The pool shops that buy our pumps and fittings keep asking for a cordless robot for family pools, up to 8 by 4 m and 3.5 m deep. Owners want to drop it in, fish it out two hours later and find the floor and walls clean. So please design us a battery pool cleaner that runs on tracks. We'd build 40,000 a year. It's a mid-priced product, so cost matters. We have our own toolroom and assembly line, and I'd rather pay for tooling once than for extra bought parts and labour in every unit.

It has to run two hours on a charge, recharge overnight, climb the walls, and turn itself away from them with nobody steering. It should take leaves as well as sand down to 0.2 mm, hold at least 1.5 litres of dirt, and be emptied without tools. One person lifts it out, so keep it under 6.5 kg dry. It comes up full of water, and either end of whatever people grab must take 100 N. The carton gives you 400 mm long, 320 wide and 320 high.

It lives in chlorinated water and sun, and the electrics must be IP68. While it's cleaning, a child's finger (the 8.6 mm probe, IEC 61032 probe 18) must not reach whatever moves the water. If that jams, the owner should be able to clear it with just a screwdriver.

---

**Staying on a wall**

The wall decides the layout. In air the robot may weigh 64 N, but on a wall only its weight under water counts, and the tracks can carry that only if something presses them on. So I want the robot nearly weightless in water, with a jet that pushes it at the wall.

The water path does both jobs. A mouth 168 mm wide, 12 mm above the floor, feeds a throat, a basket with mesh walls, and then a propeller that throws the water out of the top through a hood leaning to the rear. I estimate 6.7 m³/h at the propeller, or 1.86 kg/s, with about a quarter of it leaking in past the mouth. The hood's mouth is about 9 cm² between its vanes, so the water leaves at 2.1 m/s and pushes with 3.8 N. The jet contracts and speeds up, so I expect nearer 4.5 N.

A dry box and two foam floats bring the weight in water down to about 4 N. The rear float alone, roughly 143 x 17 x 141 mm with a foot 20 mm high under the box, lifts 3.5 N. The mouth of the hood tilts 24 degrees. If the jet leaves square to it, 4.5 N gives 4.1 N into the wall and 1.8 N up it. With a friction of 0.7, that holds 4.1 x 0.7 + 1.8 = 4.7 N against 4 N. Below 3.8 N of jet it would slip. This margin is thin. Thrust falls with the square of the flow, so a filling basket that costs 8% of it is enough to make the robot slip: the floats have to lift more.

**Two tracks from one motor**

The obvious way to steer is a motor for each track. The gear motor I need weighs 0.41 kg and is 82 mm long. Two do not fit end to end across a box 142 mm wide inside, and a second one in the same box adds 4 N in water, which doubles the weight on the wall. It also adds a shaft exit to seal. So one motor drives both tracks.

Its 26-tooth gear turns a cross shaft through 30 teeth, and at each end a 17-tooth pinion runs in a 56-tooth ring inside the rear wheel. At 120 rpm the wheel turns at 31.6 rpm. With 34 grooves of 9.44 mm, the track runs at 0.17 m/s. The rated 0.8 N m becomes 3.0 N m at the wheels, or about 60 N of pull before losses, far more than the tracks can grip under water. The surplus is for grit and a dragging brush.

The right pinion is fixed to the shaft. The left one is driven by a sprung dog with four ratchet teeth, forward only. In reverse the dog clicks over, a sprung 8 mm ball keeps the left front wheel from rolling back, and the right track backs the robot round. The ball's spring pushes with 5 N onto a 50 degree flank. I estimate that this holds 6 N at the track, against under 4 N from skid and drag. A quarter turn takes about 5 s. The price is that the robot turns only to the right and cannot back in a straight line.

In reverse one pinion takes all the torque. At the motor's peak of 1.1 N m that is 1.27 N m, or 119 N on a tooth. Over 7.3 mm of engaged width that makes 119 / (7.3 x 1.25 x 0.30) = 43.5 MPa, a third of the 130 MPa or so that breaks glass-filled PBT. Fatigue in pool water is still to be worked out. The rings are acetal, moulded in one with the wheels. The tracks are EPDM, moulded 10 mm short so that they sit tight without a tensioner. The brush rides on the front axle, so the right track drives it for nothing.

**What stays dry**

Battery, both motors and the board share one sealed box, so no cable leaves it or crosses a moving joint. At 3.5 m the water presses with 34 kPa. On the largest wall, 142 x 106 mm and 3 mm thick, that gives about 18 MPa, against a strength of some 120 MPa for flame-retardant glass-filled PBT. The pressure also pushes the cover onto its 2.5 mm cord. Each 8 mm stainless shaft leaves through two lip seals. A relief valve opens at 0.3 bar if a cell vents, and the box is leak-tested through it.

Two hours decide the pack: twelve 18650 cells of 3.2 Ah, six in series and two in parallel, hold 21.6 V x 6.4 Ah = 138 Wh. At a mean draw of 55 W that is 2.5 hours, and still 2.0 with a fifth lost. A single row would give an hour and a quarter. A third row would add 294 g, or 2.9 N on the wall. I stay with two rows. Cells of 2.55 Ah would hold 110 Wh, just 2.0 hours when new, and leave no reserve for ageing. The larger ones cost more, and at some 3 g extra each they add 0.35 N on the wall. For that the rear float's foot is 12 mm higher than it would otherwise be, which lifts 0.39 N.

The brushless pump motor hangs upright under the cover. At 2,700 rpm and 0.12 N m it gives 34 W, and the propeller takes nearly all of that rating. Apart from shaft and screws, neither motor has a metal path for its heat to the water, so a thermistor watches the cell between them. How hot they all get in two hours must be calculated before release; if too hot, the motors need a metal path through the box.

**Lifting, emptying, clearing**

A hoop round the body forms both handles. It stands on six posts, with a screw up into each from below, so the lifting load goes straight to the chassis. For 100 N on the rear grip I estimate 28 MPa and 14 mm of give in ASA. That is springy, and it needs a load test. Four drain windows let the water out. Their silicone flaps lie outside, so suction closes them.

The clear lid latches by hand and seals on the basket's rim. The basket holds about 1.9 litres behind some 420 cm² of 150 micron mesh, and a flap over its inlet keeps the dirt in when the pump stops. It fits round the throat with about 0.4 mm of clearance a side, which alone would let 0.2 mm grains by. A soft lip on the basket's foot closes that gap. It is moulded 0.6 mm a side too small for the throat, so it still touches all round when the basket sits 0.4 mm to one side. With the lid open, one screw frees the hood and the finger guard under it, and one more frees the propeller.

With the basket out as well, a finger could get under the duct, where the gap is 12 mm high. So twenty fins stand round the propeller's inlet, less than 7 mm apart. They are moulded with the box's cover, and leave the water about 15 cm², as much as it has round the propeller's hub.

**Making 40,000 a year**

At this volume nearly every plastic piece is injection moulded. The chassis is glass-filled PP, with two slides that form its sides along with the wheel posts and screw bosses. The outer shells are ASA for the sun. The lid is polycarbonate. The shafts across the chassis are 8 mm 316 bar, faced, then tapped, flatted or grooved as each needs. The brush core is sawn from PVC profile, and its seven vaned rings come from one TPE tool. Flaps and mesh are die-cut. The basket is moulded round its mesh, and its TPE lip costs a second shot. Motors, cells, protection module, seals, valve and screws are bought.

The box is closed first, so it can be leak-tested alone, and then takes its rear panel, pump outlet and bulkhead. It drops into the chassis on four screws. The upper shell follows with deck, hoop, basket and lid, held by the hoop's six screws. Brush, pinions, wheels, tracks and side covers go on last. For service, slack in the leads lets the box's cover lift 100 mm, enough to reach the plugs.

**Against the brief**

- Carton: met, about 360 x 290 x 290 mm in 400 x 320 x 320.
- Mass: met, 5.8 kg against 6.5.
- Two hours: to be tested; 138 Wh / 55 W gives 2.5 hours on new cells, and 2.0 with a fifth of their capacity lost.
- Overnight charge: met, 6.4 Ah / 1 A = 6.4 hours, and about an hour more as the current tapers.
- Dirt: volume met, 1.9 litres against 1.5; fine sand met, as the mesh is 0.15 mm and the lip closes the gap round the throat; emptying met, the basket lifts out by hand. Leaves must pass a slot 19 mm wide under the inlet flap, which is to be tested.
- Coverage: 0.168 m x 0.17 m/s x 7,200 s = 206 m², against 116 m² of floor and walls in the deepest pool. Turns and overlap eat into that. A random path of this length would reach only about 83% of the area, so the controller needs a planned one and, to follow it, a gyro beside the board's tilt sensor. To be tested.
- Wall climbing: to be tested first, with larger floats, because the margin is thin.
- Turning away from walls: to be tested, above all in corners, as it cannot back out straight; the controller's sequence of reverses comes first.
- 100 N at either end: to be tested, once the front grip and sun-aged ASA have been calculated too.
- IP68 at 3.5 m: to be tested.
- Chlorine and sun: to be tested, the acetal wheels and gears above all. The three springs are drawn in 304 and must change to 316.
- Finger probe: met, with the lid open as well; the guard's cells are 7 mm across flats and the gaps between the fins under 7 mm, against the probe's 8.6 mm. The water sensor also keeps the pump off in air.
- Clearing a jam: met, two screws.
- Cost: not costed; tools, parts and labour must be priced before tooling starts. One drive motor instead of two is the main saving.

design.py (build123d, millimetres) builds the pieces and their assembly, and ends with product, the parts list, where each made piece names the folder of its shop programs. Its other words: bodies: what moves as one, the first standing still; joins: how the copies of a body hold; joints: a tree, each at 0 in the pose drawn; after: joints that move first; holds_by: the pair that keeps a setting, or hand, or load; lifts_off: kept on by its weight, or free to be pulled out; stops: copies that meet at the end of a range; couples: gears, screws, belts and cables; followers: pushed along until they touch; rolls: how it runs on the floor; springs: their two ends; cables: drawn only; order: each copy with the way it comes from, and how far; show: about six seconds of the product at work; comes_out: pulls right out; along: threaded on before the wire is fixed; pushed: stays until it is moved on; in_place: wound, tied or threaded where it sits; limbs: a latch, tab or flap that bends as part of its piece; carries: the load of its use; yearly: how many are made in a year; spec: the ratings, loads, sizes and flows of such a product; turn: leaves its place by turning; drives: what moves each axis. Part 1 of 3:

FILE: design.py
"""Cordless tracked pool cleaner. x to its right, y forward, z up; the origin is on the floor under the rear axle."""
import functools
import math

from build123d import *


WALL, SKIN, FLOOR_T, WHEEL_T = 2.5, 3, 3.5, 3.1
DRAFT = 0.7
UP, DOWN, RIGHT, LEFT, AHEAD, BACK = (0, 0, 1), (0, 0, -1), (1, 0, 0), (-1, 0, 0), (0, 1, 0), (0, -1, 0)
SIDES = (1, -1)
CUT = Mode.SUBTRACT
PILOT = {2.9: 2.45, 3.5: 2.95, 4.2: 3.55}  # holes for thread-forming screws in glass-filled plastics

# Tracks and wheels; places in side view are (y, z)
WHEELBASE, REAR_R, FRONT_R = 250, 56, 50
REAR, FRONT = (0, REAR_R), (WHEELBASE, FRONT_R)
TRACK_X, TRACK_W, BAND, LUG_H, LUGS = 125.5, 39, 3.5, 3.2, 42
REAR_RIM, FRONT_RIM = REAR_R - LUG_H - BAND, FRONT_R - LUG_H - BAND
# Along the middle of the fitted band, where it bends, cogs and grooves all have a pitch of 9.44.
COGS, REAR_GROOVES, FRONT_GROOVES, COG_H, COG_L = 85, 34, 30, 2.2, 26
# A track is drawn as moulded, this much short of its way round the wheels: stretched on, each run pulls with about 15 N.
TRACK_SHORT = 10
RUN = WHEELBASE - TRACK_SHORT / 2
TRACK_REAR, TRACK_FRONT = (TRACK_SHORT / 4, REAR_R), (TRACK_SHORT / 4 + RUN, FRONT_R)
RUN_SLOPE = 2 * math.atan((REAR_R - FRONT_R) / RUN)
WHEEL_X, WHEEL_W, WELL_R, WELL_FLOOR = 106.5, 38, 11.5, 24
POST_D, FLUTE_W, POST_STEP, SPIGOT_D, SLEEVE_R, REAR_HUB = 15, 3.4, 128, 8, 9, 11.5
POST_END = POST_STEP + WALL + 0.1

# Gear train
MODULE, GEAR_W, BACKLASH = 1.25, 8, 0.25
RING_TEETH, PINION_TEETH, SHAFT_GEAR_TEETH, MOTOR_GEAR_TEETH = 56, 17, 30, 26
GEARBOX_RATIO, MOTOR_ANGLE = 27, 72
CROSS = (MODULE * (RING_TEETH - PINION_TEETH) / 2, REAR_R)
GEAR_SPAN = MODULE * (SHAFT_GEAR_TEETH + MOTOR_GEAR_TEETH) / 2
MOTOR = (CROSS[0] + GEAR_SPAN * math.cos(math.radians(MOTOR_ANGLE)), CROSS[1] + GEAR_SPAN * math.sin(math.radians(MOTOR_ANGLE)))
SHAFT_D, FLAT_AT, PIN_D, GEAR_X, GEAR_HUB = 8, 3, 3, 83.5, 7.1
BUSH_D, BUSH_L, BUSH_FLANGE = 12, 6.5, 1.5
PINION_X, PINION_L, GEAR_SCREW_X, TAP_DEPTH = 105.8, 11, 80.3, 12
AXLE_END, WHEEL_PIN_X, BRUSH_SCREW_X = WHEEL_X + WELL_FLOOR + 0.3, 109.5, 92.2

# Steering: a sprung dog drives the left pinion forward only, and a sprung ball keeps the left front wheel from rolling back
DOG_GAP, DOG_L, DOG_H, DOG_R, DOG_TEETH = 0.2, 11.5, 1.8, 8.8, 4
DOG_X, DOG_LIFT = PINION_X + GEAR_W + DOG_GAP, DOG_H + DOG_GAP
DOG_TOOTH = (0, 12, 55)  # degrees at which the driving face, the land and the ramp end
DOG_SPRING = {"wire": 0.7, "outer": 10.4, "active_coils": 3, "free_length": 11.5, "fitted_length": 7.5}
CROSS_ENDS = (-DOG_X - DOG_L - DOG_SPRING["fitted_length"], PINION_X + PINION_L - 0.2)
DETENT_R, DETENT_TEETH, DETENT_H, DETENT_FLOOR, BALL_D = 31, 15, 2, 29, 8
DETENT_TOOTH, BALL_LEAD = (3.1, 4.6, 19), 3.7  # a 50 degree flank, a land and a 14 degree ramp; the ball rests so many degrees before the flank
DETENT, BALL_X = (WHEELBASE - DETENT_R, FRONT_R), WHEEL_X + DETENT_FLOOR - BALL_D / 2
DETENT_SPRING = {"wire": 0.7, "outer": 7.2, "active_coils": 12, "free_length": 37, "fitted_length": 29}
DETENT_SEAT = BALL_X - 2.8 - DETENT_SPRING["fitted_length"]

# Chassis
SIDE_IN, SIDE_OUT, SIDE_RIM = 96, 100, 104
DISC_Z, DISC_R, SILL_Z, FLOOR_Z, HOOD_Z = 58, 51, 14, 19, 105.5
SIDE_TOP = [(22, 106), (70, 104.5), (168, 103.5), (196, 109), (226, 119), (252, 113), (275, 103)]
TABS = [(26, 62, 115), (222, 247, 106)]  # from y, to y, top
FLOOR_LINE = [(4, 66.7), (4.8, 24), (10, FLOOR_Z), (186, FLOOR_Z), (191, 24), (196, 56), (203, 82), (212, 98), (219, HOOD_Z), (252, HOOD_Z), (272, 98.8)]
MOUTH_Y, MOUTH_W, MOUTH_L, MOUTH_Z, THROAT_W, THROAT_Z = 164, 168, 22, 12, 112, 58
LIP_RIBS = (-82, -48, 0, 48, 82)
COVER_SCREWS = [(71, 56), (185, 56)]
COVER_SEAT, COVER_IN, COVER_OUT = 120, 139, 143.5
DRAINS, DRAIN_W, DRAIN_H, DRAIN_Z, FLAP_PEGS, FLAP_PEG_D = (110, 144), 22, 34, 40, 16, 3.4  # the drain windows reach down to the floor
FLAP_PEG_Z, DRAIN_PANES, DRAIN_BAR = DRAIN_Z + 24, (2, 3), 2
BOX_FEET, FOOT_Z = [(side * x, y) for x, y in ((55, 13.5), (52, 56)) for side in SIDES], 57
WELL_POSTS = [(side * 83, y) for y in (110, 146) for side in SIDES]
HOOD_POSTS = [(side * 55, 224) for side in SIDES]
BAY_X, NOSE_RIB_Y = 64, 266
SHELL_SEAT = HOOD_Z + FLOOR_T
WELLS = [(x, y, SHELL_SEAT) for x, y in WELL_POSTS] + [(x, y, FOOT_Z) for x, y in BOX_FEET]

# Plan of the body: its right half, from the middle of the rear to the middle of the front
PLAN = [(0, -16), (40, -15), (70, -10), (89, 3), (98, 28), (101, 70), (100, 130), (97.5, 185), (94.5, 215), (87.5, 234), (68, 243), (35, 246.3), (0, 247)]
PLAN_HALF, PLAN_REAR, PLAN_FRONT = 101, PLAN[0][1], PLAN[-1][1]
NOZZLE_Y, SEAM_Z, SEAM_Y, WAIST_Z, SHELL_TOP = 45, 200, 42, 128, 178
# Rows: height over the nozzle's axis; how far rear, sides and front stand inside the plan; fall to the front
TOWER = [(108, 6, 5.5, 1, 0), (117, 6, 7.7, 5, 0), (WAIST_Z, 6, 9, 8, 0), (142, 5.2, 8, 7.2, 0), (162, 3.4, 5.5, 5.2, 0), (178, 1.8, 3, 3.6, 0), (192, -0.3, -0.5, 2, 0), (204, -0.3, -0.5, 1, 0)]
TOWER_ROOM = [(100, 6, 4.6, 0, 0), *TOWER[:-2], (192, 0, 0, 2, 0), (204, -1.4, -2, 1, 0)]
COWL = [(196, -0.3, -0.5, 0, 0), (218, 2.5, 3.6, 1, 0), (228, 6, 8, 2, 0), (235, 12, 15, 4, 0), (239, 22, 27, 8, 0), (241.5, 36, 50, 14, 0), (242.5, 48, 75, 22, 0)]
LID = [(180, -30, 3.6, 0.5, 0.04), (200, -27, 4.2, 1.5, 0.045), (218, -20, 6.4, 2.5, 0.05), (228, -12, 10.5, 4.2, 0.055),
       (235, -10, 17, 9, 0.06), (239.5, -8, 28, 19, 0.064), (242, -2, 50, 44, 0.066), (243, 10, 76, 78, 0.066)]
# Rows of the skirt and nose: y, half width, height of the side edge, height of the top
NOSE = [(30, 98.5, 108, 116), (100, 98.5, 107, 116), (168, 98.5, 107, 116), (196, 98.5, 112, 121), (226, 98.5, 121.5, 127), (252, 98.4, 115.5, 120), (268, 98, 108.5, 112), (275, 97, 103.5, 106)]
SHOULDER_REAR, SHOULDER_FOOT, SHOULDER_TOP, SHOULDER_HALF, SHOULDER_LEAN, SHOULDER_R = -42, 87, 194.5, 95.3, 1.7, 14
DECK_HALF, DECK_FRONT = 79, 36
COWL_SCREWS, COWL_SEAT = [(side * 69, 20) for side in SIDES], 221

# Hoop, right half from the top of the rear handle to the middle of the front one: upper edge, lower edge
HOOP = [((0, 9, 290), (0, -30, 267)), ((36, 9, 288), (38, -28, 265)), ((64, 10, 283), (68, -21, 259)), ((83, 15, 275), (87, -9, 248)),
        ((94.5, 25, 264), (99, 8, 230)), ((101.5, 41, 248), (105, 33, 203)), ((104, 62, 229), (106.5, 59, 174)), ((104.5, 86, 209), (106.5, 85, 159)),
        ((104.5, 110, 196), (106.3, 110, 155)), ((104.3, 135, 190), (106, 135, 154)), ((103, 175, 188), (104.5, 175, 153)), ((100.7, 215, 186.3), (102, 215, 153)),
        ((97.8, 247, 184.8), (99, 247, 153)), ((89.5, 269, 183), (90.5, 270, 153)), ((68, 279.5, 181), (68.5, 280.7, 153)), ((35, 283, 180), (35, 284.2, 153)), ((0, 284, 180), (0, 285.2, 153))]
HOOP_WALL, HOOP_LIP = 4.2, 8
LEDGE_Y, LEDGE_Z, LEDGE_FALL, LEDGE_T, LEDGE_REAR = 135, 187.6, 2.4, 3, 101
HOOP_POST_D, HOOP_RIB_T, HOOP_RIB_PITCH = 10, 2.6, 7
LEDGE = Plane((0, LEDGE_Y, LEDGE_Z), x_dir=RIGHT).rotated((-LEDGE_FALL, 0, 0))
RIM_FRONT, RIM_FOOT, CATCH_Z = 250.6, 157, 172

# Lid
HINGE, HINGE_D, ARM_X, ARM_W, LID_REAR, LID_GAP = (26, 229), 5, 51, 11, 45, 0.2
LID_RIB, RIB_T, RIB_FOOT, STAY_PITCH, STAY_FOOT = (142, 101), 1.6, 215.5, 18, 221
VENTS, VENT_D, THUMB_Y, THUMB_SIZE = [(63, 190), (63, 204)], 3, 199, (30, 26)
AIR_SLIT, LIP_BENT = 2, 0.7
CHEEKS = [side * (ARM_X + way * (ARM_W / 2 + 2.2)) for side in SIDES for way in SIDES]
BROW_HALF, BROW_FRONT, BROW_TOP, LATCH_T = 30, 251, 217, 1.8
BARBS, BARB_REACH, LATCH_OPEN = (-10, -5, 0, 5, 10), 3.4, 7

# Basket
BASKET_Y, BASKET_FOOT, BASKET_RIM, BASKET_TOP = 148, 52, 196, 212
BASKET_HEAD, BASKET_BASE, BASKET_WALL = (153, 112), (136, 78), 2.4
PIVOT_D, PIVOT_FLAT, RELEASE = 5, 1.2, 160
HANDLE_Z, CHIMNEY_TOP, MESH_T, MESH_LAP, MESH_Z = 203, 76, 0.3, 3, (64, 180.5)
FLAP_T, FLAP_HOLE, INLET_PEGS = 1, 3, (-40, 0, 40)
INLET_FLAP = ((THROAT_W + 8, 31), [(x, 10.5) for x in INLET_PEGS])  # size and holes
DRAIN_FLAP = ((DRAIN_W + 7, DRAIN_H + 16), [(side * FLAP_PEGS / 2, 20) for side in SIDES])

# Pump
DUCT_R, DUCT_FOOT, DUCT_TOP, DUCT_EARS, NOZZLE_R, NOZZLE_TOP = 25, 192, 242.5, 35, 31, 260
GUARD_CELL, GUARD_PITCH = 7, 8.4
FINS, FIN_R, FIN_L, FIN_T = 20, 28.2, 3.6, 1.8  # they keep a finger from the propeller's inlet: under 7 mm apart at their inner ends
SPIGOT, GUARD_H, DUCT_FLANGE_R, DUCT_FLANGE_T = 8, 6, 33, 2.3
GUARD_FOOT, NOZZLE_SCREW_Z = DUCT_TOP - SPIGOT - 0.2 - GUARD_H, DUCT_TOP - SPIGOT / 2
PROPELLER_Z, PROPELLER_H, PROPELLER_SEAT, BLADES = 194, 14, 6, 4
PROPELLER_HUB, PROPELLER_BOSS, PROPELLER_WALL = 24, 13, 2.2
# A cambered blade: the degrees that it spans, its pitch at nose and tail, the height of its nose, and its thickness from nose to tail
BLADE_SPAN, BLADE_PITCH, BLADE_NOSE, BLADE_T = 85, (27, 75), 1.1, (1, 1.8, 2, 1.8, 1.2)

# Deck, bulkhead and floats
DECK_T, DECK_LIP, DECK_FIN_Y = 2, 3, 46
ROOF = [(0, SHOULDER_TOP + DECK_T), (80.3, SHOULDER_TOP + DECK_T), (80.5, 192), (88, 192), (104, SHELL_TOP + DECK_T), (260, SHELL_TOP + DECK_T)]
BULKHEAD_Y, BULKHEAD_T, BULKHEAD_SQUEEZE = 1, 6, 0.8
FRONT_FLOAT_Y, REAR_FLOAT = 208, ((22.5, 87.5, 146, 23), (163.7, 84, 140, 11))  # rows: z, y, width, thickness

# Sealed box
BOX_HALF, BOX_REAR, BOX_FRONT, BOX_FOOT, BOX_TOP, BOX_WALL, BOX_R, FLANGE = 74, -30, 72, 67, 176, 3, 11, 10
BOX_Y, BOX_L = (BOX_REAR + BOX_FRONT) / 2, BOX_FRONT - BOX_REAR
BOX_SCREWS = [*((side * x, y) for side in SIDES for x in (17, 60) for y in (BOX_REAR - 6, BOX_FRONT + 6)), *((side * (BOX_HALF + 6), y) for side in SIDES for y in (-6, 60))]
COVER_T, BOX_DRAFT, EAR_Y, EAR_T, MOTOR_SEAT, PORT_FLOOR, PORT_PITCH = 3.6, 0.6, -24.5, 2.8, 73.6, -30.3, 8
MOTOR_FACE, MOTOR_PCD, PILOT_D, SEAL_D, SEAL_W, CORD = 69.8, 28, 12, 16, 4, 2.5
CELL_PITCH, CELL_L, PACK_Y, PACK_Z, HOLDER_LIP, STRIP_W, STRIP_T = 19.6, 65, -5.2, 73.5, 1.4, 7, 0.3
STRIP_HOLE = CELL_PITCH - STRIP_W
CELL_COLUMNS, CELL_ROWS = [(k - 2.5) * CELL_PITCH for k in range(6)], (-CELL_PITCH / 2, CELL_PITCH / 2)
BOARD_AT, BOARD_SIZE, BOARD_T = (3, -2.5, 169.6), (100, 46), 1.6
BOARD_HOLES = [(-46, 19), (46, 19), (-25, -19), (46, -4)]
ELECTRODES = [(side * 52, 55) for side in SIDES]
SEAL_START, CONTACT_SHANK, CONTACT_NOSE, COLLAR_FLATS, COLLAR_T, COLLAR_SUNK, PAD_SIZE, PAD_T = 4.2, 9, 7.5, 6, 1.4, 1, (116, 38), 3
VALVE, VALVE_D, FOOT_RIBS, THERMISTOR_Z = (-36, 57), 8, (8, 5.5), 120
GLAND_LAND, GLAND_LEAD, CONTACT_LEAD, RING_SUNK = 1.4, 1, 0.5, 0.6  # an O-ring lies so far past its lead-in; the contacts' is short, to leave a seat for the collar
DRIVE_MOTOR, PUMP_MOTOR = ((36, 28), (35, 50), (13, 4)), ((42, 60),)  # diameter and length of each stage
DRIVE_SHAFT_END, PUMP_SHAFT_END = GEAR_X + GEAR_W - 0.2 - MOTOR_FACE, PROPELLER_Z + PROPELLER_H - 0.2 - BOX_TOP
TERMINALS, TERMINAL_H = {"B+": (-32, 0), "B-": (32, 0), "P+": (-25, 13), "P-": (-29, 13), "B5": (-32, -7), "B1": (32, -7)}, 3  # of the protection module
# Sockets on the board: battery, drive motor, pump motor, charging pins, water electrodes, thermistor
SOCKETS = {"J1": (30, 16), "J2": (-34, 17), "J3": (-12, 17), "J4": (35, 3), "J5": (6, 17), "J6": (17, 17)}

# Rear panel; places are (x, z)
PANEL_FACE, PANEL_FIELD, PANEL_FOOT, BUMPER_FOOT = -47.2, -46, 68.5, 56
FIELD_SIZE, FIELD_Z = (148, 83), 134
BEZEL, BEZEL_SIZE, WINDOW_Z, WINDOW_SIZE, SLIDER_TRAVEL = (43.7, 131.5), (24, 54), 135.5, (15, 23), 7.5
LAMP, LAMP_SIZE = (43.7, 165), (7, 3)
LAMP_SEAT, STEM_D, LED_Y = BOX_REAR - 1.4, 4.2, -23.5
STRAP_Z, STRAP_W, STRAP_ENDS, PORT_X, PORT_D, ANCHOR_X = 161, 22, (-88.5, -15.5), -34, 15, -83
PANEL_SCREWS = [(side * 85.5, z) for side in SIDES for z in (143, 82.5)]
CAGE_SCREWS = [(BEZEL[0] + side * 19, BEZEL[1]) for side in SIDES]
BEZEL_BACK, SLIDER_FACE, CAGE_LEDGE, MAGNET_Z, CAGE_FLOOR = -3.9, -4.1, -6.3, -13.4, -13.7  # depths behind the panel's face
CAGE_ENDS = (-10 - SLIDER_TRAVEL, 24)
SLIDER_SPRING = {"wire": 0.5, "outer": 5.5, "active_coils": 10, "free_length": 27, "fitted_length": 14 + SLIDER_TRAVEL}
MAGNET_AT = (-4, 18)  # from the bezel's middle, facing the Hall switch through the box's wall
MAGNET_WAY = (MAGNET_AT[0], MAGNET_AT[1] - SLIDER_TRAVEL / 2 + 0.2)

# Brush and roller
BRUSH_R, BRUSH_RINGS, RING_L, VANES, VANE_SLANT, CORE_R, CORE_L = 50.6, 7, 25.5, 16, 5, 19, 191
ROLLER, ROLLER_R, ROLLER_L, TUBE_D = (-21.5, 41.5), 23, 188, 16
ROD_END, CLIP_D, CLIP_T, CLIP_GROOVE = 103, 7, 0.9, 0.95


def slope(degrees):
    return math.tan(math.radians(degrees))


def polar(r, degrees, centre=(0, 0)):
    return centre[0] + r * math.cos(math.radians(degrees)), centre[1] + r * math.sin(math.radians(degrees))


def across(x):
    """The side view at x: sketches on it are drawn in (y, z)."""
    return Plane.YZ.offset(x)


def behind(y):
    """The rear view at y: sketches on it are drawn in (x, z), and its normal points to the rear."""
    return Plane.XZ.offset(-y)


def level(z):
    return Plane.XY.offset(z)


def post(at, way, d, length, draft=DRAFT):
    """A round post or core pin, d across at its foot, that narrows along way."""
    plane = Plane(at, z_dir=way)
    return Solid.make_cone(d / 2, d / 2 - length * slope(draft), length, plane) if draft else Solid.make_cylinder(d / 2, length, plane)


def oblong(plane, at, w, h, r=0):
    """A rectangle on plane with corners of radius r."""
    with BuildSketch(plane) as outline:
        with Locations(at):
            RectangleRounded(w, h, r) if r else Rectangle(w, h)
    return outline.sketch.face()


def figure(plane, points):
    """A polygon on plane."""
    return Face(Wire.make_polygon([plane.from_local_coords(p) for p in points]))


def skin(faces, ruled=True):
    return Solid.make_loft([face.outer_wire() for face in faces], ruled)


def pad(plane, at, w, h, length, r=0, draft=DRAFT):
    """A rib or pocket, w x h on plane, that narrows along the plane's normal (against it, if length is negative)."""
    less = abs(length) * slope(draft)
    return skin([oblong(plane, at, w, h, r), oblong(plane.offset(length), at, w - 2 * less, h - 2 * less, r and max(r - less, 0.1))])


def prism(plane, points, length):
    return Solid.extrude(figure(plane, points), plane.z_dir * length)


def turned(points, at=(0, 0, 0), way=UP):
    """The solid of a half section, given as (radius, height)."""
    return Plane(at, z_dir=way).location * Solid.revolve(figure(Plane.XZ, points), 360, Axis.Z)


def peg(at, way):
    """A barbed peg that the inlet flap is stretched over."""
    r = FLAP_PEG_D / 2
    return turned([(0, 0), (r, 0), (r, 1.8), (r + 0.2, 2), (r + 0.2, 2.4), (r - 0.4, 3.5), (0, 3.5)], at, way)


def both_sides(*solids):
    return [*solids, *(solid.mirror(Plane.YZ) for solid in solids)]


def inset(points, by):
    """An open line of points, moved to its left by a distance."""
    moved = []
    for k, point in enumerate(points):
        ways = [(Vector(b) - Vector(a)).normalized() for a, b in zip(points[max(k - 1, 0):k + 1], points[max(k - 1, 0) + 1:k + 2])]
        mean = sum(ways, Vector()).normalized()
        step = Vector(-mean.Y, mean.X) * by / mean.dot(ways[0])
        moved.append((point[0] + step.X, point[1] + step.Y))
    return moved


def faired(rows, count, measure):
    """Rows at even steps, on curves through the given ones that never overshoot; measure gives the step between two rows."""
    steps = [measure(a, b) for a, b in zip(rows, rows[1:])]
    rates = [[(v - u) / h for u, v in zip(a, b)] for a, b, h in zip(rows, rows[1:], steps)]
    slopes = [rates[0], *([2 * p * q / (p + q) if p * q > 0 else 0 for p, q in zip(a, b)] for a, b in zip(rates, rates[1:])), rates[-1]]
    out = []
    for i in range(count):
        s, k = i * sum(steps) / (count - 1), 0
        while k < len(steps) - 1 and s > steps[k]:
            s, k = s - steps[k], k + 1
        t, h = s / steps[k], steps[k]
        out.append([(1 + 2 * t) * (1 - t) ** 2 * a + t * (1 - t) ** 2 * h * p + t * t * (3 - 2 * t) * b + t * t * (t - 1) * h * q
                    for a, b, p, q in zip(rows[k], rows[k + 1], slopes[k], slopes[k + 1])])
    return out


def ring(z, rear, side, front, fall=0):
    """The plan at height z, drawn in at rear, sides and front, and falling to the front."""
    loop = [*PLAN, *((-x, y) for x, y in PLAN[-2:0:-1])]
    marks = [0]
    for a, b in zip(loop, loop[1:] + loop[:1]):
        marks.append(marks[-1] + math.dist(a, b) / 100)
    stretch = 1 - (rear + front) / (PLAN_FRONT - PLAN_REAR)
    flat = [(x * (1 - side / PLAN_HALF), PLAN_REAR + rear + (y - PLAN_REAR) * stretch) for x, y in loop]
    return Wire([Edge.make_spline([(x, y, z - fall * (y - NOZZLE_Y)) for x, y in flat], periodic=True, parameters=marks)])


def dome(rows, wall=0.0, count=14):
    """The smooth body through rows of the plan; with wall, the room inside it."""
    rows = faired(rows, count, lambda a, b: math.hypot(b[0] - a[0], b[2] - a[2]))
    rings = []
    for k, (z, rear, side, front, fall) in enumerate(rows):
        before, after = rows[max(k - 1, 0)], rows[min(k + 1, count - 1)]
        lean = math.atan2(after[2] - before[2], after[0] - before[0])
        step = wall * math.cos(lean)
        rings.append(ring(z - wall * math.sin(lean), rear + step, side + step, front + step, fall))
    return Solid.make_loft(rings)


# ---------------------------------------------------------------- upper shell, cowl, hoop and lid

def shoulder_half(z):
    return SHOULDER_HALF - (z - SHOULDER_FOOT) * slope(SHOULDER_LEAN)


def shoulder_section(y, less=0.0, narrow=0.0, foot=70, foot_r=0):
    """The rear view of the shoulder, less a wall all round and narrower at the sides."""
    top = SHOULDER_TOP - less
    with BuildSketch(behind(y)) as section:
        Polygon(*[(side * (shoulder_half(z) - less - narrow), z) for side, z in ((1, foot), (1, top), (-1, top), (-1, foot))], align=None)
        fillet(section.vertices().group_by(Axis.Y)[-1], max(SHOULDER_R - less, 4))
        if foot_r:
            fillet(section.vertices().group_by(Axis.Y)[0], foot_r)
    return section.sketch.face()


def shoulder(wall=0.0):
    start = [shoulder_section(SHOULDER_REAR - 8, wall)] if wall else [shoulder_section(SHOULDER_REAR, 1.3), shoulder_section(SHOULDER_REAR + 0.7, 0.4), shoulder_section(SHOULDER_REAR + 2)]
    return skin([*start, shoulder_section(36 - wall / 4, wall), shoulder_section(52 - wall / 2, wall, 9)])


def nose(wall=0.0):
    """The skirt along the tracks, which rises over the brush as the nose."""
    rows = faired(NOSE, 26, lambda a, b: math.hypot(b[0] - a[0], 3 * (b[3] - a[3])))
    sections = []
    for k, (y, half, edge, top) in enumerate(rows):
        before, after = rows[max(k - 1, 0)], rows[min(k + 1, len(rows) - 1)]
        drop = wall * math.hypot(1, (after[3] - before[3]) / (after[0] - before[0]))
        side, crest = half - wall, half - 8 - 0.4 * wall
        right = [Vector(side + 0.5, y, 90), Vector(side, y, edge - 0.4 * drop), Vector(crest, y, top - drop)]
        left = [Vector(-p.X, y, p.Z) for p in right[::-1]]
        lines = [Edge.make_line(a, b) for a, b in zip(left + right, (left + right)[1:])]
        sections.append(Wire([*lines, Edge.make_three_point_arc(right[-1], (0, y, top + 2 - drop), left[0])]))
    return Solid.make_loft(sections)


def hinge_cheek(x):
    """An open bearing for the lid's pin, standing on the deck."""
    with BuildPart() as cheek:
        add(pad(level(SHOULDER_TOP - 1), (x, HINGE[0]), 3.4, 15, HINGE[1] + 2.7 - SHOULDER_TOP + 1))
        add(post((x - 3, *HINGE), RIGHT, HINGE_D + 0.4, 6, 0), mode=CUT)
        add(pad(level(HINGE[1]), (x, HINGE[0]), 6, HINGE_D + 0.4, 5, draft=-3), mode=CUT)
    return cheek.part


def make_shell():
    seat = [(-60, 60), (-60, SHOULDER_FOOT), (SIDE_TOP[0][0], SHOULDER_FOOT), *SIDE_TOP, (290, SIDE_TOP[-1][1]), (290, 60)]
    top = [(-30, SEAM_Z), (SEAM_Y, SEAM_Z), (SEAM_Y + 22, SHELL_TOP), (270, SHELL_TOP), (270, 220), (-30, 220)]
    with BuildPart() as room:
        add(dome(TOWER_ROOM, SKIN))
        add(pad(level(SHOULDER_TOP - 4), (0, 0), 2 * DECK_HALF, 2 * DECK_FRONT, 4, draft=0), mode=CUT)
    with BuildPart() as shell:
        add([shoulder(), dome(TOWER), nose()])
        for hollow in (shoulder(SKIN), room.part, nose(SKIN).translate((0, 0.01, 0)) & pad(level(60), (0, 168), 220, 240, 90)):
            add(hollow, mode=CUT)
        add([prism(across(-110), seat, 220), prism(across(-110), top, 220)], mode=CUT)
        add(post((GEAR_X - 2, *MOTOR), RIGHT, MODULE * MOTOR_GEAR_TEETH + 5, GEAR_W + 3, 0), mode=CUT)  # clears the motor gear
        # gills on both shoulders
        gills = []
        for k in range(8):
            z = 116 + 7.5 * k
            face = Plane((shoulder_half(z), -9, z), x_dir=AHEAD, z_dir=(1, 0, slope(SHOULDER_LEAN))).offset(0.1)
            gills.append(pad(face, (0, 0), 48 - 2.5 * k, 5, -0.8, 2.4, 66).rotate(Axis(face.origin, face.z_dir), 6))
        add(both_sides(*gills), mode=CUT)
        # deck under the cowl: room for the duct, lid bearings and screw wells
        add(post((0, NOZZLE_Y, SHOULDER_TOP - 5), UP, 2 * DUCT_FLANGE_R + 1, 8, 0), mode=CUT)
        add([hinge_cheek(x) for x in CHEEKS])
        add([post((x, y, SHOULDER_TOP - 1), UP, 13, COWL_SEAT - SHOULDER_TOP + 1) for x, y in COWL_SCREWS])
        add([post((x, y, SHOULDER_TOP - 3), UP, 8.8, COWL_SEAT - WALL - SHOULDER_TOP + 3) for x, y in COWL_SCREWS], mode=CUT)
        add([post((x, y, COWL_SEAT - 4), UP, 3.9, 5, 0) for x, y in COWL_SCREWS], mode=CUT)
        # lugs at the waist with a boss under each
        add([pad(level(WAIST_Z - 1.5), (x + math.copysign(0.9, x), y), 12.4, 11, 3, 2, 0) for x, y in WELL_POSTS])
        add([pad(level(WAIST_Z - 1.5), (x, y + 2.6), 11, 16.4, 3, 2, 0) for x, y in HOOD_POSTS])
        add([post((x, y, WAIST_Z), DOWN, 7.8, WAIST_Z - SHELL_SEAT) for x, y in WELL_POSTS + HOOD_POSTS])
        add([post((x, y, SHELL_SEAT), UP, 3.9, 24, 0) for x, y in WELL_POSTS + HOOD_POSTS], mode=CUT)
    return shell.part


def seam(y):
    """All that lies ahead of the joint between cowl and lid."""
    return prism(across(-120), [(y - 2.4, 170), (300, 170), (300, 260), (y + 0.6, 260)], 240)


def make_cowl():
    with BuildPart() as fittings:  # screw bosses, and ribs that close the lid's bearings
        add([post((x, y, COWL_SEAT), UP, 7.4, 30, -DRAFT) for x, y in COWL_SCREWS])
        add([pad(level(HINGE[1] + 2.7), (x, HINGE[0]), 1.8, 12, 15, draft=-DRAFT) for x in CHEEKS])
        add(dome(COWL, SKIN / 2), mode=Mode.INTERSECT)
    with BuildPart() as cowl:
        add(dome(COWL))
        add(turned([(0, 238), (38.5, 238), (37, 242), (34.5, 245), (33, 245.6), (0, 245.6)], (0, NOZZLE_Y, 0)))
        add(dome(COWL, SKIN), mode=CUT)
        add(fittings.part)
        add(post((0, NOZZLE_Y, 230), UP, 2 * NOZZLE_R + 1.2, 20, DRAFT), mode=CUT)
        add(seam(SEAM_Y), mode=CUT)
        split(bisect_by=level(SEAM_Z))
        add([post((x, y, COWL_SEAT), UP, 2.7, 14.5, 0) for x, y in COWL_SCREWS], mode=CUT)
    return cowl.part


@functools.cache
def hoop_stations():
    """Along the hoop's right half and a little past both ends: upper edge, knee, lower edge, the way up the band, its normal, and the level way outward."""
    loop = [*HOOP, *(((-a[0], *a[1:]), (-b[0], *b[1:])) for a, b in HOOP[-2:0:-1])]
    upper, lower = (Edge.make_spline([row[k] for row in loop], periodic=True, parameters=list(range(len(loop) + 1))) for k in (0, 1))
    first, last = -3, 2 * len(HOOP) + 1
    stations = []
    for k in range(first, last + 1):
        t = k / 2 % len(loop)
        top, foot = (Vector(edge.geom_adaptor().Value(t)) for edge in (upper, lower))
        ahead, along = (Vector(edge.geom_adaptor().DN(t, 1)).normalized() for edge in (upper, lower))
        if k in (first, last):
            top.X = foot.X
            ahead = along = Vector(1 if k == first else -1, 0, 0)
        out = Vector(along.Y, -along.X, 0).normalized()
        knee = foot + Vector(0, 0, HOOP_LIP) - out * 0.25
        rise = (top - knee).normalized()
        stations.append((top, knee, foot, rise, (ahead + along).cross(rise).normalized(), out))
    return stations


def hoop_section(top, knee, foot, rise, normal, out):
    """The band's corners: lower edge, crowned face, top edge, and back down the inside."""
    middle, mitre = (top + knee) / 2, (normal + out) / (1 + normal.dot(out))
    return [foot - out * 0.9, foot + Vector(0, 0, 1.2), knee, middle + normal * 0.3, top - rise * 1.6, top - normal * 1.6,
            top - normal * (HOOP_WALL - 0.1) - rise * 0.3, knee - mitre * (HOOP_WALL - 0.3), foot - out * (HOOP_WALL - 0.5)]


def along_hoop(section):
    """The loft of a section round the whole hoop."""
    half = Solid.make_loft([section(*station) for station in hoop_stations()]).split(Plane.YZ)
    return half.fuse(half.mirror(Plane.YZ))


def hoop_wire(*station):
    p = hoop_section(*station)
    lines = [Edge.make_line(p[a], p[b]) for a, b in ((0, 1), (1, 2), (4, 5), (5, 6), (6, 7), (7, 8), (8, 0))]
    return Wire([*lines[:2], Edge.make_spline(p[2:5], parameters=[0, 1, 2]), *lines[2:]])


def rim_outline(plane, less=0.0):
    """The ledge that the lid shuts on: out to the middle of the band at the sides, and round the front of the body."""
    with BuildSketch(plane) as outline:
        with BuildLine():
            corner = Spline((99.6 - less, 80), (91.5 - less, 98.5 - 0.6 * less), (70, 110 - less), (0, RIM_FRONT - LEDGE_Y - less), tangents=[(-0.1, 1), (-1, 0)])
            Polyline((0, LEDGE_REAR - LEDGE_Y), (103 - less, LEDGE_REAR - LEDGE_Y), (101.7 - less, 42), corner @ 0)
            mirror(about=Plane.YZ)
        make_face()
    return outline.sketch.face()


def make_hoop():
    posts = WELL_POSTS + HOOD_POSTS
    flat = Plane((0, LEDGE_Y, 0))
    with BuildPart() as rim:
        add(skin([rim_outline(flat.offset(RIM_FOOT), 0.9), rim_outline(flat.offset(190), 0.5)]))
        add(skin([rim_outline(flat.offset(RIM_FOOT - 1), SKIN), rim_outline(flat.offset(191), SKIN + 0.5)]), mode=CUT)
        add(pad(level(150), (0, 161), 240, 140, 50, draft=1), mode=CUT)
        split(bisect_by=LEDGE.offset(-1), keep=Keep.BOTTOM)
        add(pad(level(CATCH_Z), (0, RIM_FRONT), 2 * BROW_HALF, 12, -20, draft=-5), mode=CUT)
    with BuildPart() as ledge:
        with BuildSketch(LEDGE):
            add(rim_outline(Plane.XY))
            add(oblong(Plane.XY, (0, -9), 178, 220, 32), mode=CUT)
            for x, y in WELL_POSTS:
                add(oblong(Plane.XY, (x + math.copysign(4, x), y - LEDGE_Y), 20, 13, 6))
            for x, y in HOOD_POSTS:
                add(oblong(Plane.XY, (x, y - LEDGE_Y + 4), 13, 20, 6))
        extrude(amount=-LEDGE_T)
    with BuildPart() as hoop:
        add(along_hoop(hoop_wire))
        add(ledge.part)
        add(rim.part)
        # a lining gives the band draft where it rises above the ledge
        crest = [(LEDGE_REAR, 180), (LEDGE_REAR, 198.8), (110, 194.8), (121, 191.4), (LEDGE_Y, 188.8), (LEDGE_Y, 180)]
        add(both_sides(pad(level(LEDGE_Z - 1), (101.6, (LEDGE_REAR + LEDGE_Y) / 2), 2.9, LEDGE_Y - LEDGE_REAR - 0.2, 14, draft=0.55) & prism(across(99), crest, 5)))
        # posts that carry the robot's weight
        heads = [(x, y, LEDGE_Z - (y - LEDGE_Y) * slope(LEDGE_FALL) - 1.5) for x, y in posts]
        add([post(at, DOWN, HOOP_POST_D, at[2] - WAIST_Z - 1.5, 0.6) for at in heads])
        add([pad(level(z), (x + math.copysign(9.8, x), y + way * HOOP_RIB_PITCH / 2), 19.6, HOOP_RIB_T, SHELL_TOP + DECK_T + 0.3 - z)
             for x, y, z in heads[:len(WELL_POSTS)] for way in SIDES])  # tie the side posts to the band
        add([post((x, y, z + 3), DOWN, 5.2, z + 3 - WAIST_Z - 16) for x, y, z in heads], mode=CUT)
        add([post((x, y, WAIST_Z), UP, 2.7, 18, 0) for x, y in posts], mode=CUT)
    return hoop.part


def arm_outline():
    """A swan neck in side view: from the lid, round under the cowl's edge, and up to the pin."""
    with BuildSketch() as neck:
        with BuildLine():
            inner = ThreePointArc(polar(24, 0, HINGE), polar(24, -35, HINGE), polar(24, -66, HINGE))
            outer = ThreePointArc(polar(27.6, 0, HINGE), polar(27.6, -40, HINGE), polar(27.6, -76, HINGE))
            Polyline(inner @ 1, polar(1.8, 14, HINGE), polar(1.8, -166, HINGE), outer @ 1)
            Polyline(inner @ 0, (HINGE[0] + 24.2, 240), (HINGE[0] + 27.9, 239.6), outer @ 0)
        make_face()
    return neck.sketch.face()


def arm_width(side):
    """The slice of room that holds an arm; it narrows downward."""
    return pad(level(245), (side * ARM_X, HINGE[0]), ARM_W + 0.2, 70, -50, draft=0.6)


def brow(wall=0.0):
    """The raised front of the lid that carries the latch."""
    return skin([oblong(level(z), (0, front - 20), 2 * half - 2 * wall, 40 - 2 * wall, r - wall) for z, front, half, r in
                 ((180, BROW_FRONT + 0.4, BROW_HALF + 3, 5), (BROW_TOP - 3 - wall / 2, BROW_FRONT, BROW_HALF, 5), (BROW_TOP - wall, BROW_FRONT - 3, BROW_HALF - 2, 5))])


def lid_trim():
    """What stands on the lid's face: the collar round the nozzle, a thumb pad with two bars, and the rims of the vents."""
    foot = level(RIB_FOOT)
    with BuildSketch(foot) as oval:
        with Locations((0, THUMB_Y)):
            Ellipse(*(size / 2 for size in THUMB_SIZE))
    pips = [*(pad(foot, (0, THUMB_Y + way * 6.5), 13, 2.8, 30, 1.3) for way in SIDES), *(post((x, y, RIB_FOOT), UP, VENT_D + 3.6, 30) for x, y in VENTS)]
    collar = post((0, NOZZLE_Y, 232), UP, 2 * NOZZLE_R + 21, 16, 16)
    return [shape & dome(LID, -high) for shape, high in ((collar, 2), (Solid.extrude(oval.sketch.face(), Vector(0, 0, 30)), 0.3), (Compound(pips), 0.9))]


def make_lid():
    wide, long = LID_RIB
    rear = BASKET_Y - long / 2
    with BuildPart() as rib:  # carries the seal that closes the basket's top, and is stayed to the arms
        add(pad(level(RIB_FOOT), (0, BASKET_Y), wide, long, 30, 3, -0.6))
        add([pad(level(STAY_FOOT), (side * ARM_X + way * STAY_PITCH / 2, rear - 23), RIB_T, 48, 25, draft=-0.6) for side in SIDES for way in SIDES])
        add(pad(level(RIB_FOOT), (0, BASKET_Y), wide - 2 * RIB_T, long - 2 * RIB_T, 30, 3 - RIB_T, 0.6), mode=CUT)
        add(pad(level(RIB_FOOT), (0, rear), AIR_SLIT + 0.6, 8, 30, draft=0.6), mode=CUT)  # lets the air above the vents out by the nozzle's notch
        add(dome(LID, SKIN / 2), mode=Mode.INTERSECT)
    with BuildPart() as lid:
        add([dome(LID), brow()])
        for trim in lid_trim():
            add(trim)
        add(dome(LID, SKIN), mode=CUT)
        add(brow(SKIN), mode=CUT)
        add(seam(LID_REAR), mode=Mode.INTERSECT)
        split(bisect_by=LEDGE.offset(LID_GAP))
        add(prism(across(-110), [(30, 220), (30, 180), (120, 180)], 220), mode=CUT)
        add([post((0, NOZZLE_Y, 230), UP, 2 * NOZZLE_R + 6, 20, -DRAFT), pad(level(230), (0, NOZZLE_Y), 78, 16, 20, draft=-DRAFT)], mode=CUT)
        add([pad(level(HINGE[1]), (side * ARM_X, HINGE[0] + 19.4), 2 * ARM_W, 10, 15, draft=0) & arm_width(side) for side in SIDES], mode=CUT)
        add([post((x, y, RIB_FOOT), UP, VENT_D - 0.2, 30, -DRAFT) for x, y in VENTS], mode=CUT)
        add(rib.part)
        for side in SIDES:
            add(Solid.extrude(across(side * ARM_X - ARM_W) * arm_outline(), Vector(2 * ARM_W, 0, 0)) & arm_width(side))
            add(post((side * ARM_X - ARM_W / 2 - 4.5, *HINGE), RIGHT, HINGE_D, ARM_W + 9, 0))
    return lid.part


# ---------------------------------------------------------------- chassis and running gear

def side_outline(x, less=0.0):
    """The chassis side in side view, less a margin all round."""
    rear, top = (0, DISC_Z), inset(SIDE_TOP, -less)
    r, f = DISC_R - less, FRONT_RIM - less
    with BuildSketch(across(x)) as outline:
        with BuildLine():
            tail = ThreePointArc(polar(r, 80, rear), polar(r, 180, rear), polar(r, 282, rear))
            head = ThreePointArc(polar(f, 258, FRONT), polar(f, 0, FRONT), polar(f, 62, FRONT))
            Polyline(tail @ 1, (36, SILL_Z + less), (215, SILL_Z + less), head @ 0)
            Polyline(head @ 1, (269 - 0.6 * less, 96 + less), (275.3 - less, 97.5 + less), (top[-1][0] - 0.6 * less, top[-1][1] + 0.25 * less), *top[-2::-1], tail @ 0)
        make_face()
    return outline.sketch.face()


def under_floor(by=0.0):
    """In side view, all that lies under the floor, the brush's hood and behind the rear wall; by is the way into the wall."""
    line, tip = inset(FLOOR_LINE, by), inset(FLOOR_LINE, FLOOR_T - 0.1)[-1]
    return [(-80, -25), (-80, DISC_Z), (line[0][0] - 3, DISC_Z), (line[0][0] - 2.9, line[0][1]), *line, tip, (325, tip[1]), (325, -25)]


def throat(wall=0.0):
    """The way from the suction mouth up into the basket; with wall, its outside, whose lip narrows to the floor."""
    lip = 0.7 * wall
    rows = ((MOUTH_Z - (not wall), MOUTH_W - lip, MOUTH_L - lip / 2), (FLOOR_Z + 3, MOUTH_W - 1, MOUTH_L - 0.4),
            (BASKET_FOOT - 4, THROAT_W + 0.4, MOUTH_L - 1.6), (THROAT_Z + (not wall), THROAT_W, MOUTH_L - 2))
    return skin([oblong(level(z), (0, MOUTH_Y), w + 2.4 * wall, l + 2 * wall) for z, w, l in rows])


def post_flutes(root, play=0.0):
    """Four flutes that core the right rear wheel's post down to a radius, and key its bearing."""
    return [pad(Plane((POST_STEP + 4, *REAR), x_dir=(0, *polar(1, 45 + 90 * k)), z_dir=LEFT), (root + 3, 0), 6, FLUTE_W - play, POST_STEP + 5 - SIDE_OUT, 1, 0.55) for k in range(4)]


def wheel_post(play=0.0):
    foot = SIDE_OUT - 0.5
    return post((foot, *REAR), RIGHT, POST_D + play, POST_STEP - foot, 0.6)

def chassis_side():
    """The right side wall with all that the side slide forms."""
    with BuildPart() as side:
        add(skin([side_outline(SIDE_IN - 1), side_outline(SIDE_RIM, 0.1)]))
        for y0, y1, top in TABS[:1]:
            add(pad(across(SIDE_OUT - 0.3), ((y0 + y1) / 2, top - 6), y1 - y0, 12, SIDE_RIM + 0.8 - SIDE_OUT, 1))
            add(pad(level(top + 1), (SIDE_OUT - 1.55, (y0 + y1) / 2), 3, y1 - y0 + 2, SIDE_TOP[0][1] - top - 1, draft=1.2), mode=CUT)
        add(skin([side_outline(SIDE_OUT, 2.3), side_outline(SIDE_RIM + 1, 2.2)]), mode=CUT)
        for y0, y1, top in TABS[1:]:
            add(pad(across(SIDE_OUT - 0.3), ((y0 + y1) / 2, top - 5), y1 - y0, 10, SIDE_RIM + 0.8 - SIDE_OUT, 1))
        add([pad(across(SIDE_RIM + 2), ((y0 + y1) / 2, top - 6), y1 - y0 - 4, 8, -4.5) for y0, y1, top in TABS], mode=CUT)
        # wheel post, bearing sleeves, cover posts and drain windows
        foot = SIDE_OUT - 0.5
        add([wheel_post(), post((POST_STEP, *REAR), RIGHT, SPIGOT_D, POST_END - POST_STEP)])
        add(turned([(6, 0), (12, 0), (11.9, SIDE_RIM - foot), (9.9, SIDE_RIM - foot), (9.8, 0.5), (8.7, 0.5), (7.9, 0.9), (7.4, 1.8), (6, 1.8)], (foot, *REAR), RIGHT))
        add([pad(Plane((foot, *REAR), x_dir=(0, *polar(1, angle)), z_dir=RIGHT), (way * (19 - long / 2), 0), long, 2.6, SIDE_RIM - foot - 0.4)
             for angle, long in ((65, 8), (90, 12.5), (115, 8)) for way in SIDES])
        add(post_flutes(SPIGOT_D / 2 + 0.1), mode=CUT)
        add([post((foot, *at), RIGHT, BUSH_D + 5, SIDE_RIM - foot) for at in (FRONT, CROSS)])
        add([post((foot, *at), RIGHT, 7, COVER_SEAT - foot) for at in COVER_SCREWS])
        add([post((foot, y + way * FLAP_PEGS / 2, FLAP_PEG_Z), RIGHT, FLAP_PEG_D, 3.5, 0) for y in DRAINS for way in SIDES])
        add([post((POST_END, *REAR), LEFT, PILOT[4.2], POST_END - SIDE_IN - 2, 0), *(post((COVER_SEAT, *at), LEFT, PILOT[2.9], 20, 0) for at in COVER_SCREWS)], mode=CUT)
        add([post((SIDE_IN - 2, *at), RIGHT, d, 12, 0) for at, d in ((FRONT, BUSH_D), (CROSS, BUSH_D), (ROLLER, SHAFT_D + 0.2))], mode=CUT)
        wide, high = ((size + DRAIN_BAR) / count for size, count in zip((DRAIN_W, DRAIN_H), DRAIN_PANES))
        panes = [at.position for at in GridLocations(wide, high, *DRAIN_PANES).local_locations]  # the bars between them carry the flap
        add([pad(across(SIDE_IN - 2), (y + at.X, DRAIN_Z + at.Y), wide - DRAIN_BAR, high - DRAIN_BAR, 8, 1.5, -1) for y in DRAINS for at in panes], mode=CUT)
    return side.part


def between_sides():
    """The room between the chassis sides: it widens upward over the floor, and downward under it and under the hood."""
    def widening(z, way):
        return prism(behind(330), [(side * (SIDE_IN + h * slope(0.6)), z + way * h) for side, h in ((1, -140), (1, 140), (-1, 140), (-1, -140))], 410)

    below = prism(across(-110), under_floor(FLOOR_T / 2), 220)
    return [widening(DISC_Z, 1) - below, widening(DISC_Z, -1) & below, widening(HOOD_Z, -1) & below & pad(level(-30), (0, 260), 240, 140, 160)]


def gear_bay():
    """The right end of the rear wall, set back round the shaft gear; the bulkhead stands on it."""
    top = FLOOR_LINE[0][1]
    bay = prism(across(BAY_X - 1), [(4.6, 41), (0.3, 52.5), (0.15, DISC_Z), (0.3, top), (6, top), (6, 41)], 40)
    return bay & prism(behind(10), [(BAY_X + 0.3, 40), (BAY_X, DISC_Z), (BAY_X + 0.2, 70), (SIDE_IN + 1.6, 70), (SIDE_IN + 1.6, 40)], 12)


def bay_room(more=0.0):
    room = prism(across(BAY_X), [(3.35 - more, 70), (3.55 - more, 55), (4.6 - more, 49.5), (7.4 - more, 44 - more), (9, 43 - more), (9, 70)], 40)
    return room & pad(level(40), ((BAY_X + SIDE_IN + 2.4) / 2, 5), SIDE_IN - BAY_X - 3.6 + 2 * more, 20, 32, draft=-1)


def make_chassis():
    floor = [*FLOOR_LINE, *inset(FLOOR_LINE, FLOOR_T)[::-1]]
    with BuildPart() as chassis:
        add(both_sides(chassis_side()))
        add(pad(across(-SIDE_OUT), (ROLLER[0] + FLAT_AT + 1.1, ROLLER[1]), 2, 8, 4.5, draft=0))  # keys the roller's rod
        # tube of the steering detent, inside the left front wheel
        mouth = BALL_X + 1.4
        add(post((0.5 - SIDE_OUT, *DETENT), LEFT, BALL_D + 5.4, mouth - SIDE_OUT + 0.5))
        add(post((-mouth, *DETENT), RIGHT, BALL_D + 0.3, mouth - DETENT_SEAT, 0.55), mode=CUT)
        for room in between_sides():
            add(room, mode=CUT)
        # floor, suction throat, screw wells, basket rests and ribs
        add(prism(across(-SIDE_IN - 1.6), floor, 2 * SIDE_IN + 3.2))
        add(both_sides(gear_bay()))
        add(both_sides(bay_room()), mode=CUT)
        add([pad(level(102.5), (0, NOSE_RIB_Y), 2 * SIDE_IN + 3, 2.4, 14) & nose(SKIN + 0.3), pad(level(102.5), (0, NOSE_RIB_Y), 2 * SIDE_IN + 3, 2.4, 3.5)])  # closes the nose
        add(throat(WALL))
        add([pad(level(FLOOR_Z + 1), (x, MOUTH_Y - MOUTH_L / 2 - 3), 2.4, 4, MOUTH_Z - FLOOR_Z - 1) for x in LIP_RIBS])
        add([post((x, y, z), DOWN, 12.6, z - FLOOR_Z - 1, -0.6) for x, y, z in WELLS])
        add([pad(level(BASKET_FOOT), (side * 45, 124), 2, 20, FLOOR_Z + 1 - BASKET_FOOT, draft=-0.6) for side in SIDES])
        add([pad(Plane((0, 78, FLOOR_Z + 1), x_dir=(*polar(1, angle), 0)), (0, 0), length, 2.4, -5) for angle, length in ((24, 170), (-24, 170), (90, 110))])
        add(throat(), mode=CUT)
        add([post((x, y, z - FLOOR_T), DOWN, 7.6, z - MOUTH_Z, -0.6) for x, y, z in WELLS], mode=CUT)
        add([post((x, y - 1.6, FOOT_Z - FLOOR_T), DOWN, 7.6, FOOT_Z - MOUTH_Z, -0.6) for x, y in BOX_FEET[:2]], mode=CUT)  # where a well meets the rear wall
        add([post((x, y, z + 1), DOWN, 3.9, 6, 0) for x, y, z in WELLS + [(x, y, SHELL_SEAT) for x, y in HOOD_POSTS]], mode=CUT)
    return chassis.part


def on_track(s, out):
    """The place at s along the track, from under the rear axle forward, at out beyond its inner face: z points away from the loop."""
    front, rear = FRONT_RIM + out, REAR_RIM + out
    bend = front * (math.pi - RUN_SLOPE)
    if s < RUN:
        centre, r, angle, run = TRACK_REAR, rear, 0, s
    elif s < RUN + bend:
        centre, r, angle, run = TRACK_FRONT, front, (s - RUN) / front, 0
    elif s < 2 * RUN + bend:
        centre, r, angle, run = TRACK_FRONT, front, math.pi - RUN_SLOPE, s - RUN - bend
    else:
        centre, r, angle, run = TRACK_REAR, rear, math.pi - RUN_SLOPE + (s - 2 * RUN - bend) / rear, 0
    away, ahead = Vector(0, math.sin(angle), -math.cos(angle)), Vector(0, math.cos(angle), math.sin(angle))
    return Plane(Vector(0, *centre) + away * r + ahead * run, x_dir=RIGHT, z_dir=away).location


def track_length(out):
    return 2 * RUN + (FRONT_RIM + out) * (math.pi - RUN_SLOPE) + (REAR_RIM + out) * (math.pi + RUN_SLOPE)


def track_loop(x, out):
    """The track's side view at out beyond its inner face."""
    top = 90 - math.degrees(RUN_SLOPE)
    with BuildSketch(across(x)) as loop:
        with BuildLine():
            head = ThreePointArc(*(polar(FRONT_RIM + out, angle, TRACK_FRONT) for angle in (-90, 0, top)))
            tail = ThreePointArc(*(polar(REAR_RIM + out, angle, TRACK_REAR) for angle in (top, 180, 270)))
            Line(head @ 1, tail @ 0)
            Line(tail @ 1, head @ 0)
        make_face()
    return loop.sketch.face()


def lug_outline(z, fat, end):
    """A forked lug from above: its stem points to +x."""
    with BuildSketch(level(z)) as outline:
        with BuildLine():
            flanks = [Bezier((end, side * (1.3 + fat)), (2, side * (1.2 + fat)), (3, side * (6.2 + fat)), (-end, side * (6.4 + fat))) for side in SIDES]
            crotch = Bezier((-end, 4.1 - fat), (3 - fat, 3.6 - fat), (3 - fat, fat - 3.6), (-end, fat - 4.1))
            Line(flanks[0] @ 0, flanks[1] @ 0)
            Line(flanks[0] @ 1, crotch @ 0)
            Line(flanks[1] @ 1, crotch @ 1)
        make_face()
    return outline.sketch.face()


def make_track():
    lug = skin([lug_outline(-0.9, 1.1, TRACK_W / 2 - 0.1), lug_outline(LUG_H + 0.1, 0, TRACK_W / 2 - 3.6)])
    cog = pad(level(0.4 - BAND / 2), (0, 0), COG_L, 4.2, -COG_H - 0.4, draft=14)
    lug_pitch, cog_pitch = track_length(BAND) / LUGS, track_length(BAND / 2) / COGS
    first = track_length(BAND) - (REAR_RIM + BAND) * math.pi / 2 + 1
    with BuildPart() as track:
        extrude(track_loop(-TRACK_W / 2, BAND), TRACK_W, dir=RIGHT)
        extrude(track_loop(-TRACK_W / 2, 0), TRACK_W, dir=RIGHT, mode=CUT)
        add([on_track((first + k * lug_pitch) % track_length(BAND), BAND) * Rot(0, 0, 180 * k) * lug for k in range(LUGS)])
        extrude(track_loop(-TRACK_W / 2, BAND + LUG_H), TRACK_W, dir=RIGHT, mode=Mode.INTERSECT)
        add([on_track(k * cog_pitch, BAND / 2) * cog for k in range(COGS)])
    return track.part


def gear_outline(z, teeth, tip=1.0, root=1.25, thin=BACKLASH / 2, grow=0.0):
    """An involute wheel with a tooth on +x; tip and root in modules, thin off the tooth's width, grow all round."""
    pitch = MODULE * teeth / 2
    base = pitch * math.cos(math.radians(20))
    low, high = pitch - root * MODULE + grow, pitch + tip * MODULE + grow
    involute = lambda r: math.sqrt(max((r / base) ** 2 - 1, 0)) - math.acos(min(base / r, 1))
    half = lambda r: math.degrees((math.pi * MODULE / 2 - thin + 2.2 * grow) / (2 * pitch) + involute(pitch) - involute(r))
    radii = (low, pitch, high)
    edges = []
    for k in range(teeth):
        at = 360 * k / teeth
        rise, fall = ([(*polar(r, at + way * half(r)), z) for r in radii[::-way]] for way in (-1, 1))
        edges += [Edge.make_three_point_arc(*rise), Edge.make_line(rise[-1], fall[0]), Edge.make_three_point_arc(*fall),
                  Edge.make_line(fall[-1], (*polar(low, at + 360 / teeth - half(low)), z))]
    return Face(Wire(edges))


def saw_teeth(r, base, floor, tips, teeth, tooth, hand=1):
    """A disc about z from base to floor, wider than r, with ratchet teeth up to tips. Each rises, runs level and falls at the angles of tooth: anticlockwise, or with hand -1 clockwise."""
    flank, land, ramp = tooth
    sunk = (base + floor) / 2
    steps = [(0, floor)] * bool(flank) + [(flank, tips), *((land + (ramp - land) * k / 3, tips + (floor - tips) * k / 3) for k in range(4))]
    radial = lambda angle: Plane((0, 0, 0), x_dir=(*polar(1, hand * angle), 0), z_dir=(*polar(1, hand * angle - 90), 0))
    one = skin([figure(radial(angle), [(0.4 * r, sunk), (1.2 * r, sunk), (1.2 * r, z), (0.4 * r, z)]) for angle, z in steps])
    with BuildPart() as ring_:
        add(turned([(0, base), (1.3 * r, base), (1.3 * r, floor), (0, floor)]))
        with PolarLocations(0, teeth):
            add(one)
    return ring_.part


def wheel_dish(rim):
    """The dished face of a wheel from its well to its rim, as (radius, height)."""
    return [(WELL_R + 2.5, WHEEL_W - 2.6), (WELL_R + 7, WHEEL_W - 3.3), (0.6 * rim + 1, WHEEL_W - 2.5), (rim - 8, WHEEL_W - 0.3), (rim - 4.5, WHEEL_W)]


def wheel(rim, grooves, first, bore, bore_top, hub, hub_foot):
    """A wheel about z with its inner edge on z = 0: dished face, grooved rim, well and hub. The track climbs the rim's taper until its cogs meet the grooves' ends."""
    dish, lip = wheel_dish(rim), (WHEEL_W - TRACK_W / 2 + COG_L / 2) + 1
    with BuildPart() as body:
        with BuildSketch(Plane.XZ):
            with BuildLine():
                face = Spline(*dish)
                back = Spline(*[(r, z - WHEEL_T) for r, z in dish[:-1]], (rim - 4.5, WHEEL_W - 3.5))
                Polyline(face @ 1, (rim - 2.6, WHEEL_W - 0.7), (rim - 1.9, WHEEL_W - 2), (rim, WHEEL_W - 2.3), (rim - 0.36, 0), (rim - 4.1, 0), back @ 1)
                Polyline(face @ 0, (WELL_R + 0.9, WHEEL_W - 2.9), (WELL_R + 0.1, WHEEL_W - 4), (WELL_R - 0.1, WELL_FLOOR), (bore_top, WELL_FLOOR), (bore, hub_foot),
                         (hub, hub_foot), (hub + 0.25, WELL_FLOOR - WHEEL_T), (WELL_R + 2.3, WELL_FLOOR - WHEEL_T), back @ 0)
            make_face()
        revolve(axis=Axis.Z)
        groove = skin([figure(level(z), [(rim + 1, 2.9 + more), (rim - COG_H - 0.2 - more, 1.85 + more), (rim - COG_H - 0.2 - more, -1.85 - more), (rim + 1, -2.9 - more)])
                       for z, more in ((-1, 0.33), (lip, 0))])
        with PolarLocations(0, grooves, first):
            add(groove, mode=CUT)
    return body.part


def make_rear_wheel():
    pitch = MODULE * RING_TEETH / 2
    with BuildPart() as gear:  # ring gear
        add(post((0, 0, 0), UP, 2 * pitch + 6, WHEEL_W - 2.4, -0.55))
        add(skin([gear_outline(z, RING_TEETH, 1.25, 0.8, -BACKLASH / 2, grow) for z, grow in ((-0.5, 0.04), (WHEEL_W - 11, -0.22))]), mode=CUT)
        add(post((0, 0, WHEEL_W - 11), UP, 2 * (pitch - 0.8 * MODULE - 0.3), 9), mode=CUT)
    with BuildPart() as rear:
        add(wheel(REAR_RIM, REAR_GROOVES, 0, SLEEVE_R + 0.15, SLEEVE_R + 0.42, REAR_HUB, SIDE_RIM + 0.3 - WHEEL_X))
        add(gear.part)
    return rear.part


def make_front_wheel():
    foot = SIDE_RIM + BUSH_FLANGE + 0.3 - WHEEL_X
    with BuildPart() as front:
        add(wheel(FRONT_RIM, FRONT_GROOVES, 180 / FRONT_GROOVES, SHAFT_D / 2 + 0.1, SHAFT_D / 2 + 0.1, 7.3, foot))
        add(pad(level(foot), (0, 0), 20, PIN_D + 0.25, 6), mode=CUT)  # takes the axle's cross pin
        # saw teeth for the steering detent, idle in the right wheel
        base, tips = WHEEL_W - 3.6, DETENT_FLOOR - DETENT_H
        rib = turned([(DETENT_R - 1.2, base), (DETENT_R + 1.2, base), (DETENT_R + 1.1, tips - 1), (DETENT_R - 1.1, tips - 1)])
        add(rib & saw_teeth(DETENT_R, base + 1, DETENT_FLOOR, tips, DETENT_TEETH, DETENT_TOOTH).rotate(Axis.Z, 90 + BALL_LEAD))
    return front.part


def cover_outline(x, ends, edges):
    """The side cover between the wheels, drawn in from its ends and from its long edges."""
    top = lambda y: REAR_R + REAR_RIM - 0.7 - edges - y * math.tan(RUN_SLOPE)
    foot, r, f = LUG_H + BAND + 0.8 + edges, REAR_RIM + 0.9 + ends, FRONT_RIM + 1.2 + ends
    reach = lambda radius, centre, z: math.sqrt(radius ** 2 - (z - centre[1]) ** 2)
    high, low, fore, step = top(27) - 3.5, foot + 3.5, top(225) - 3, foot + 5
    with BuildSketch(across(x)) as outline:
        with BuildLine():
            tail = ThreePointArc((reach(r, REAR, high), high), (r, REAR_R), (reach(r, REAR, low), low))
            head = ThreePointArc((WHEELBASE - reach(f, FRONT, step + 3), step + 3), (WHEELBASE - f, FRONT_R), (WHEELBASE - reach(f, FRONT, fore), fore))
            Polyline(tail @ 1, ((tail @ 1).X + 0.5, foot), (165, foot), (184, step), ((head @ 0).X - 0.5, step), head @ 0)
            Polyline(head @ 1, ((head @ 1).X - 0.5, top((head @ 1).X)), ((tail @ 0).X + 0.5, top((tail @ 0).X)), tail @ 0)
        make_face()
    return outline.sketch.face()
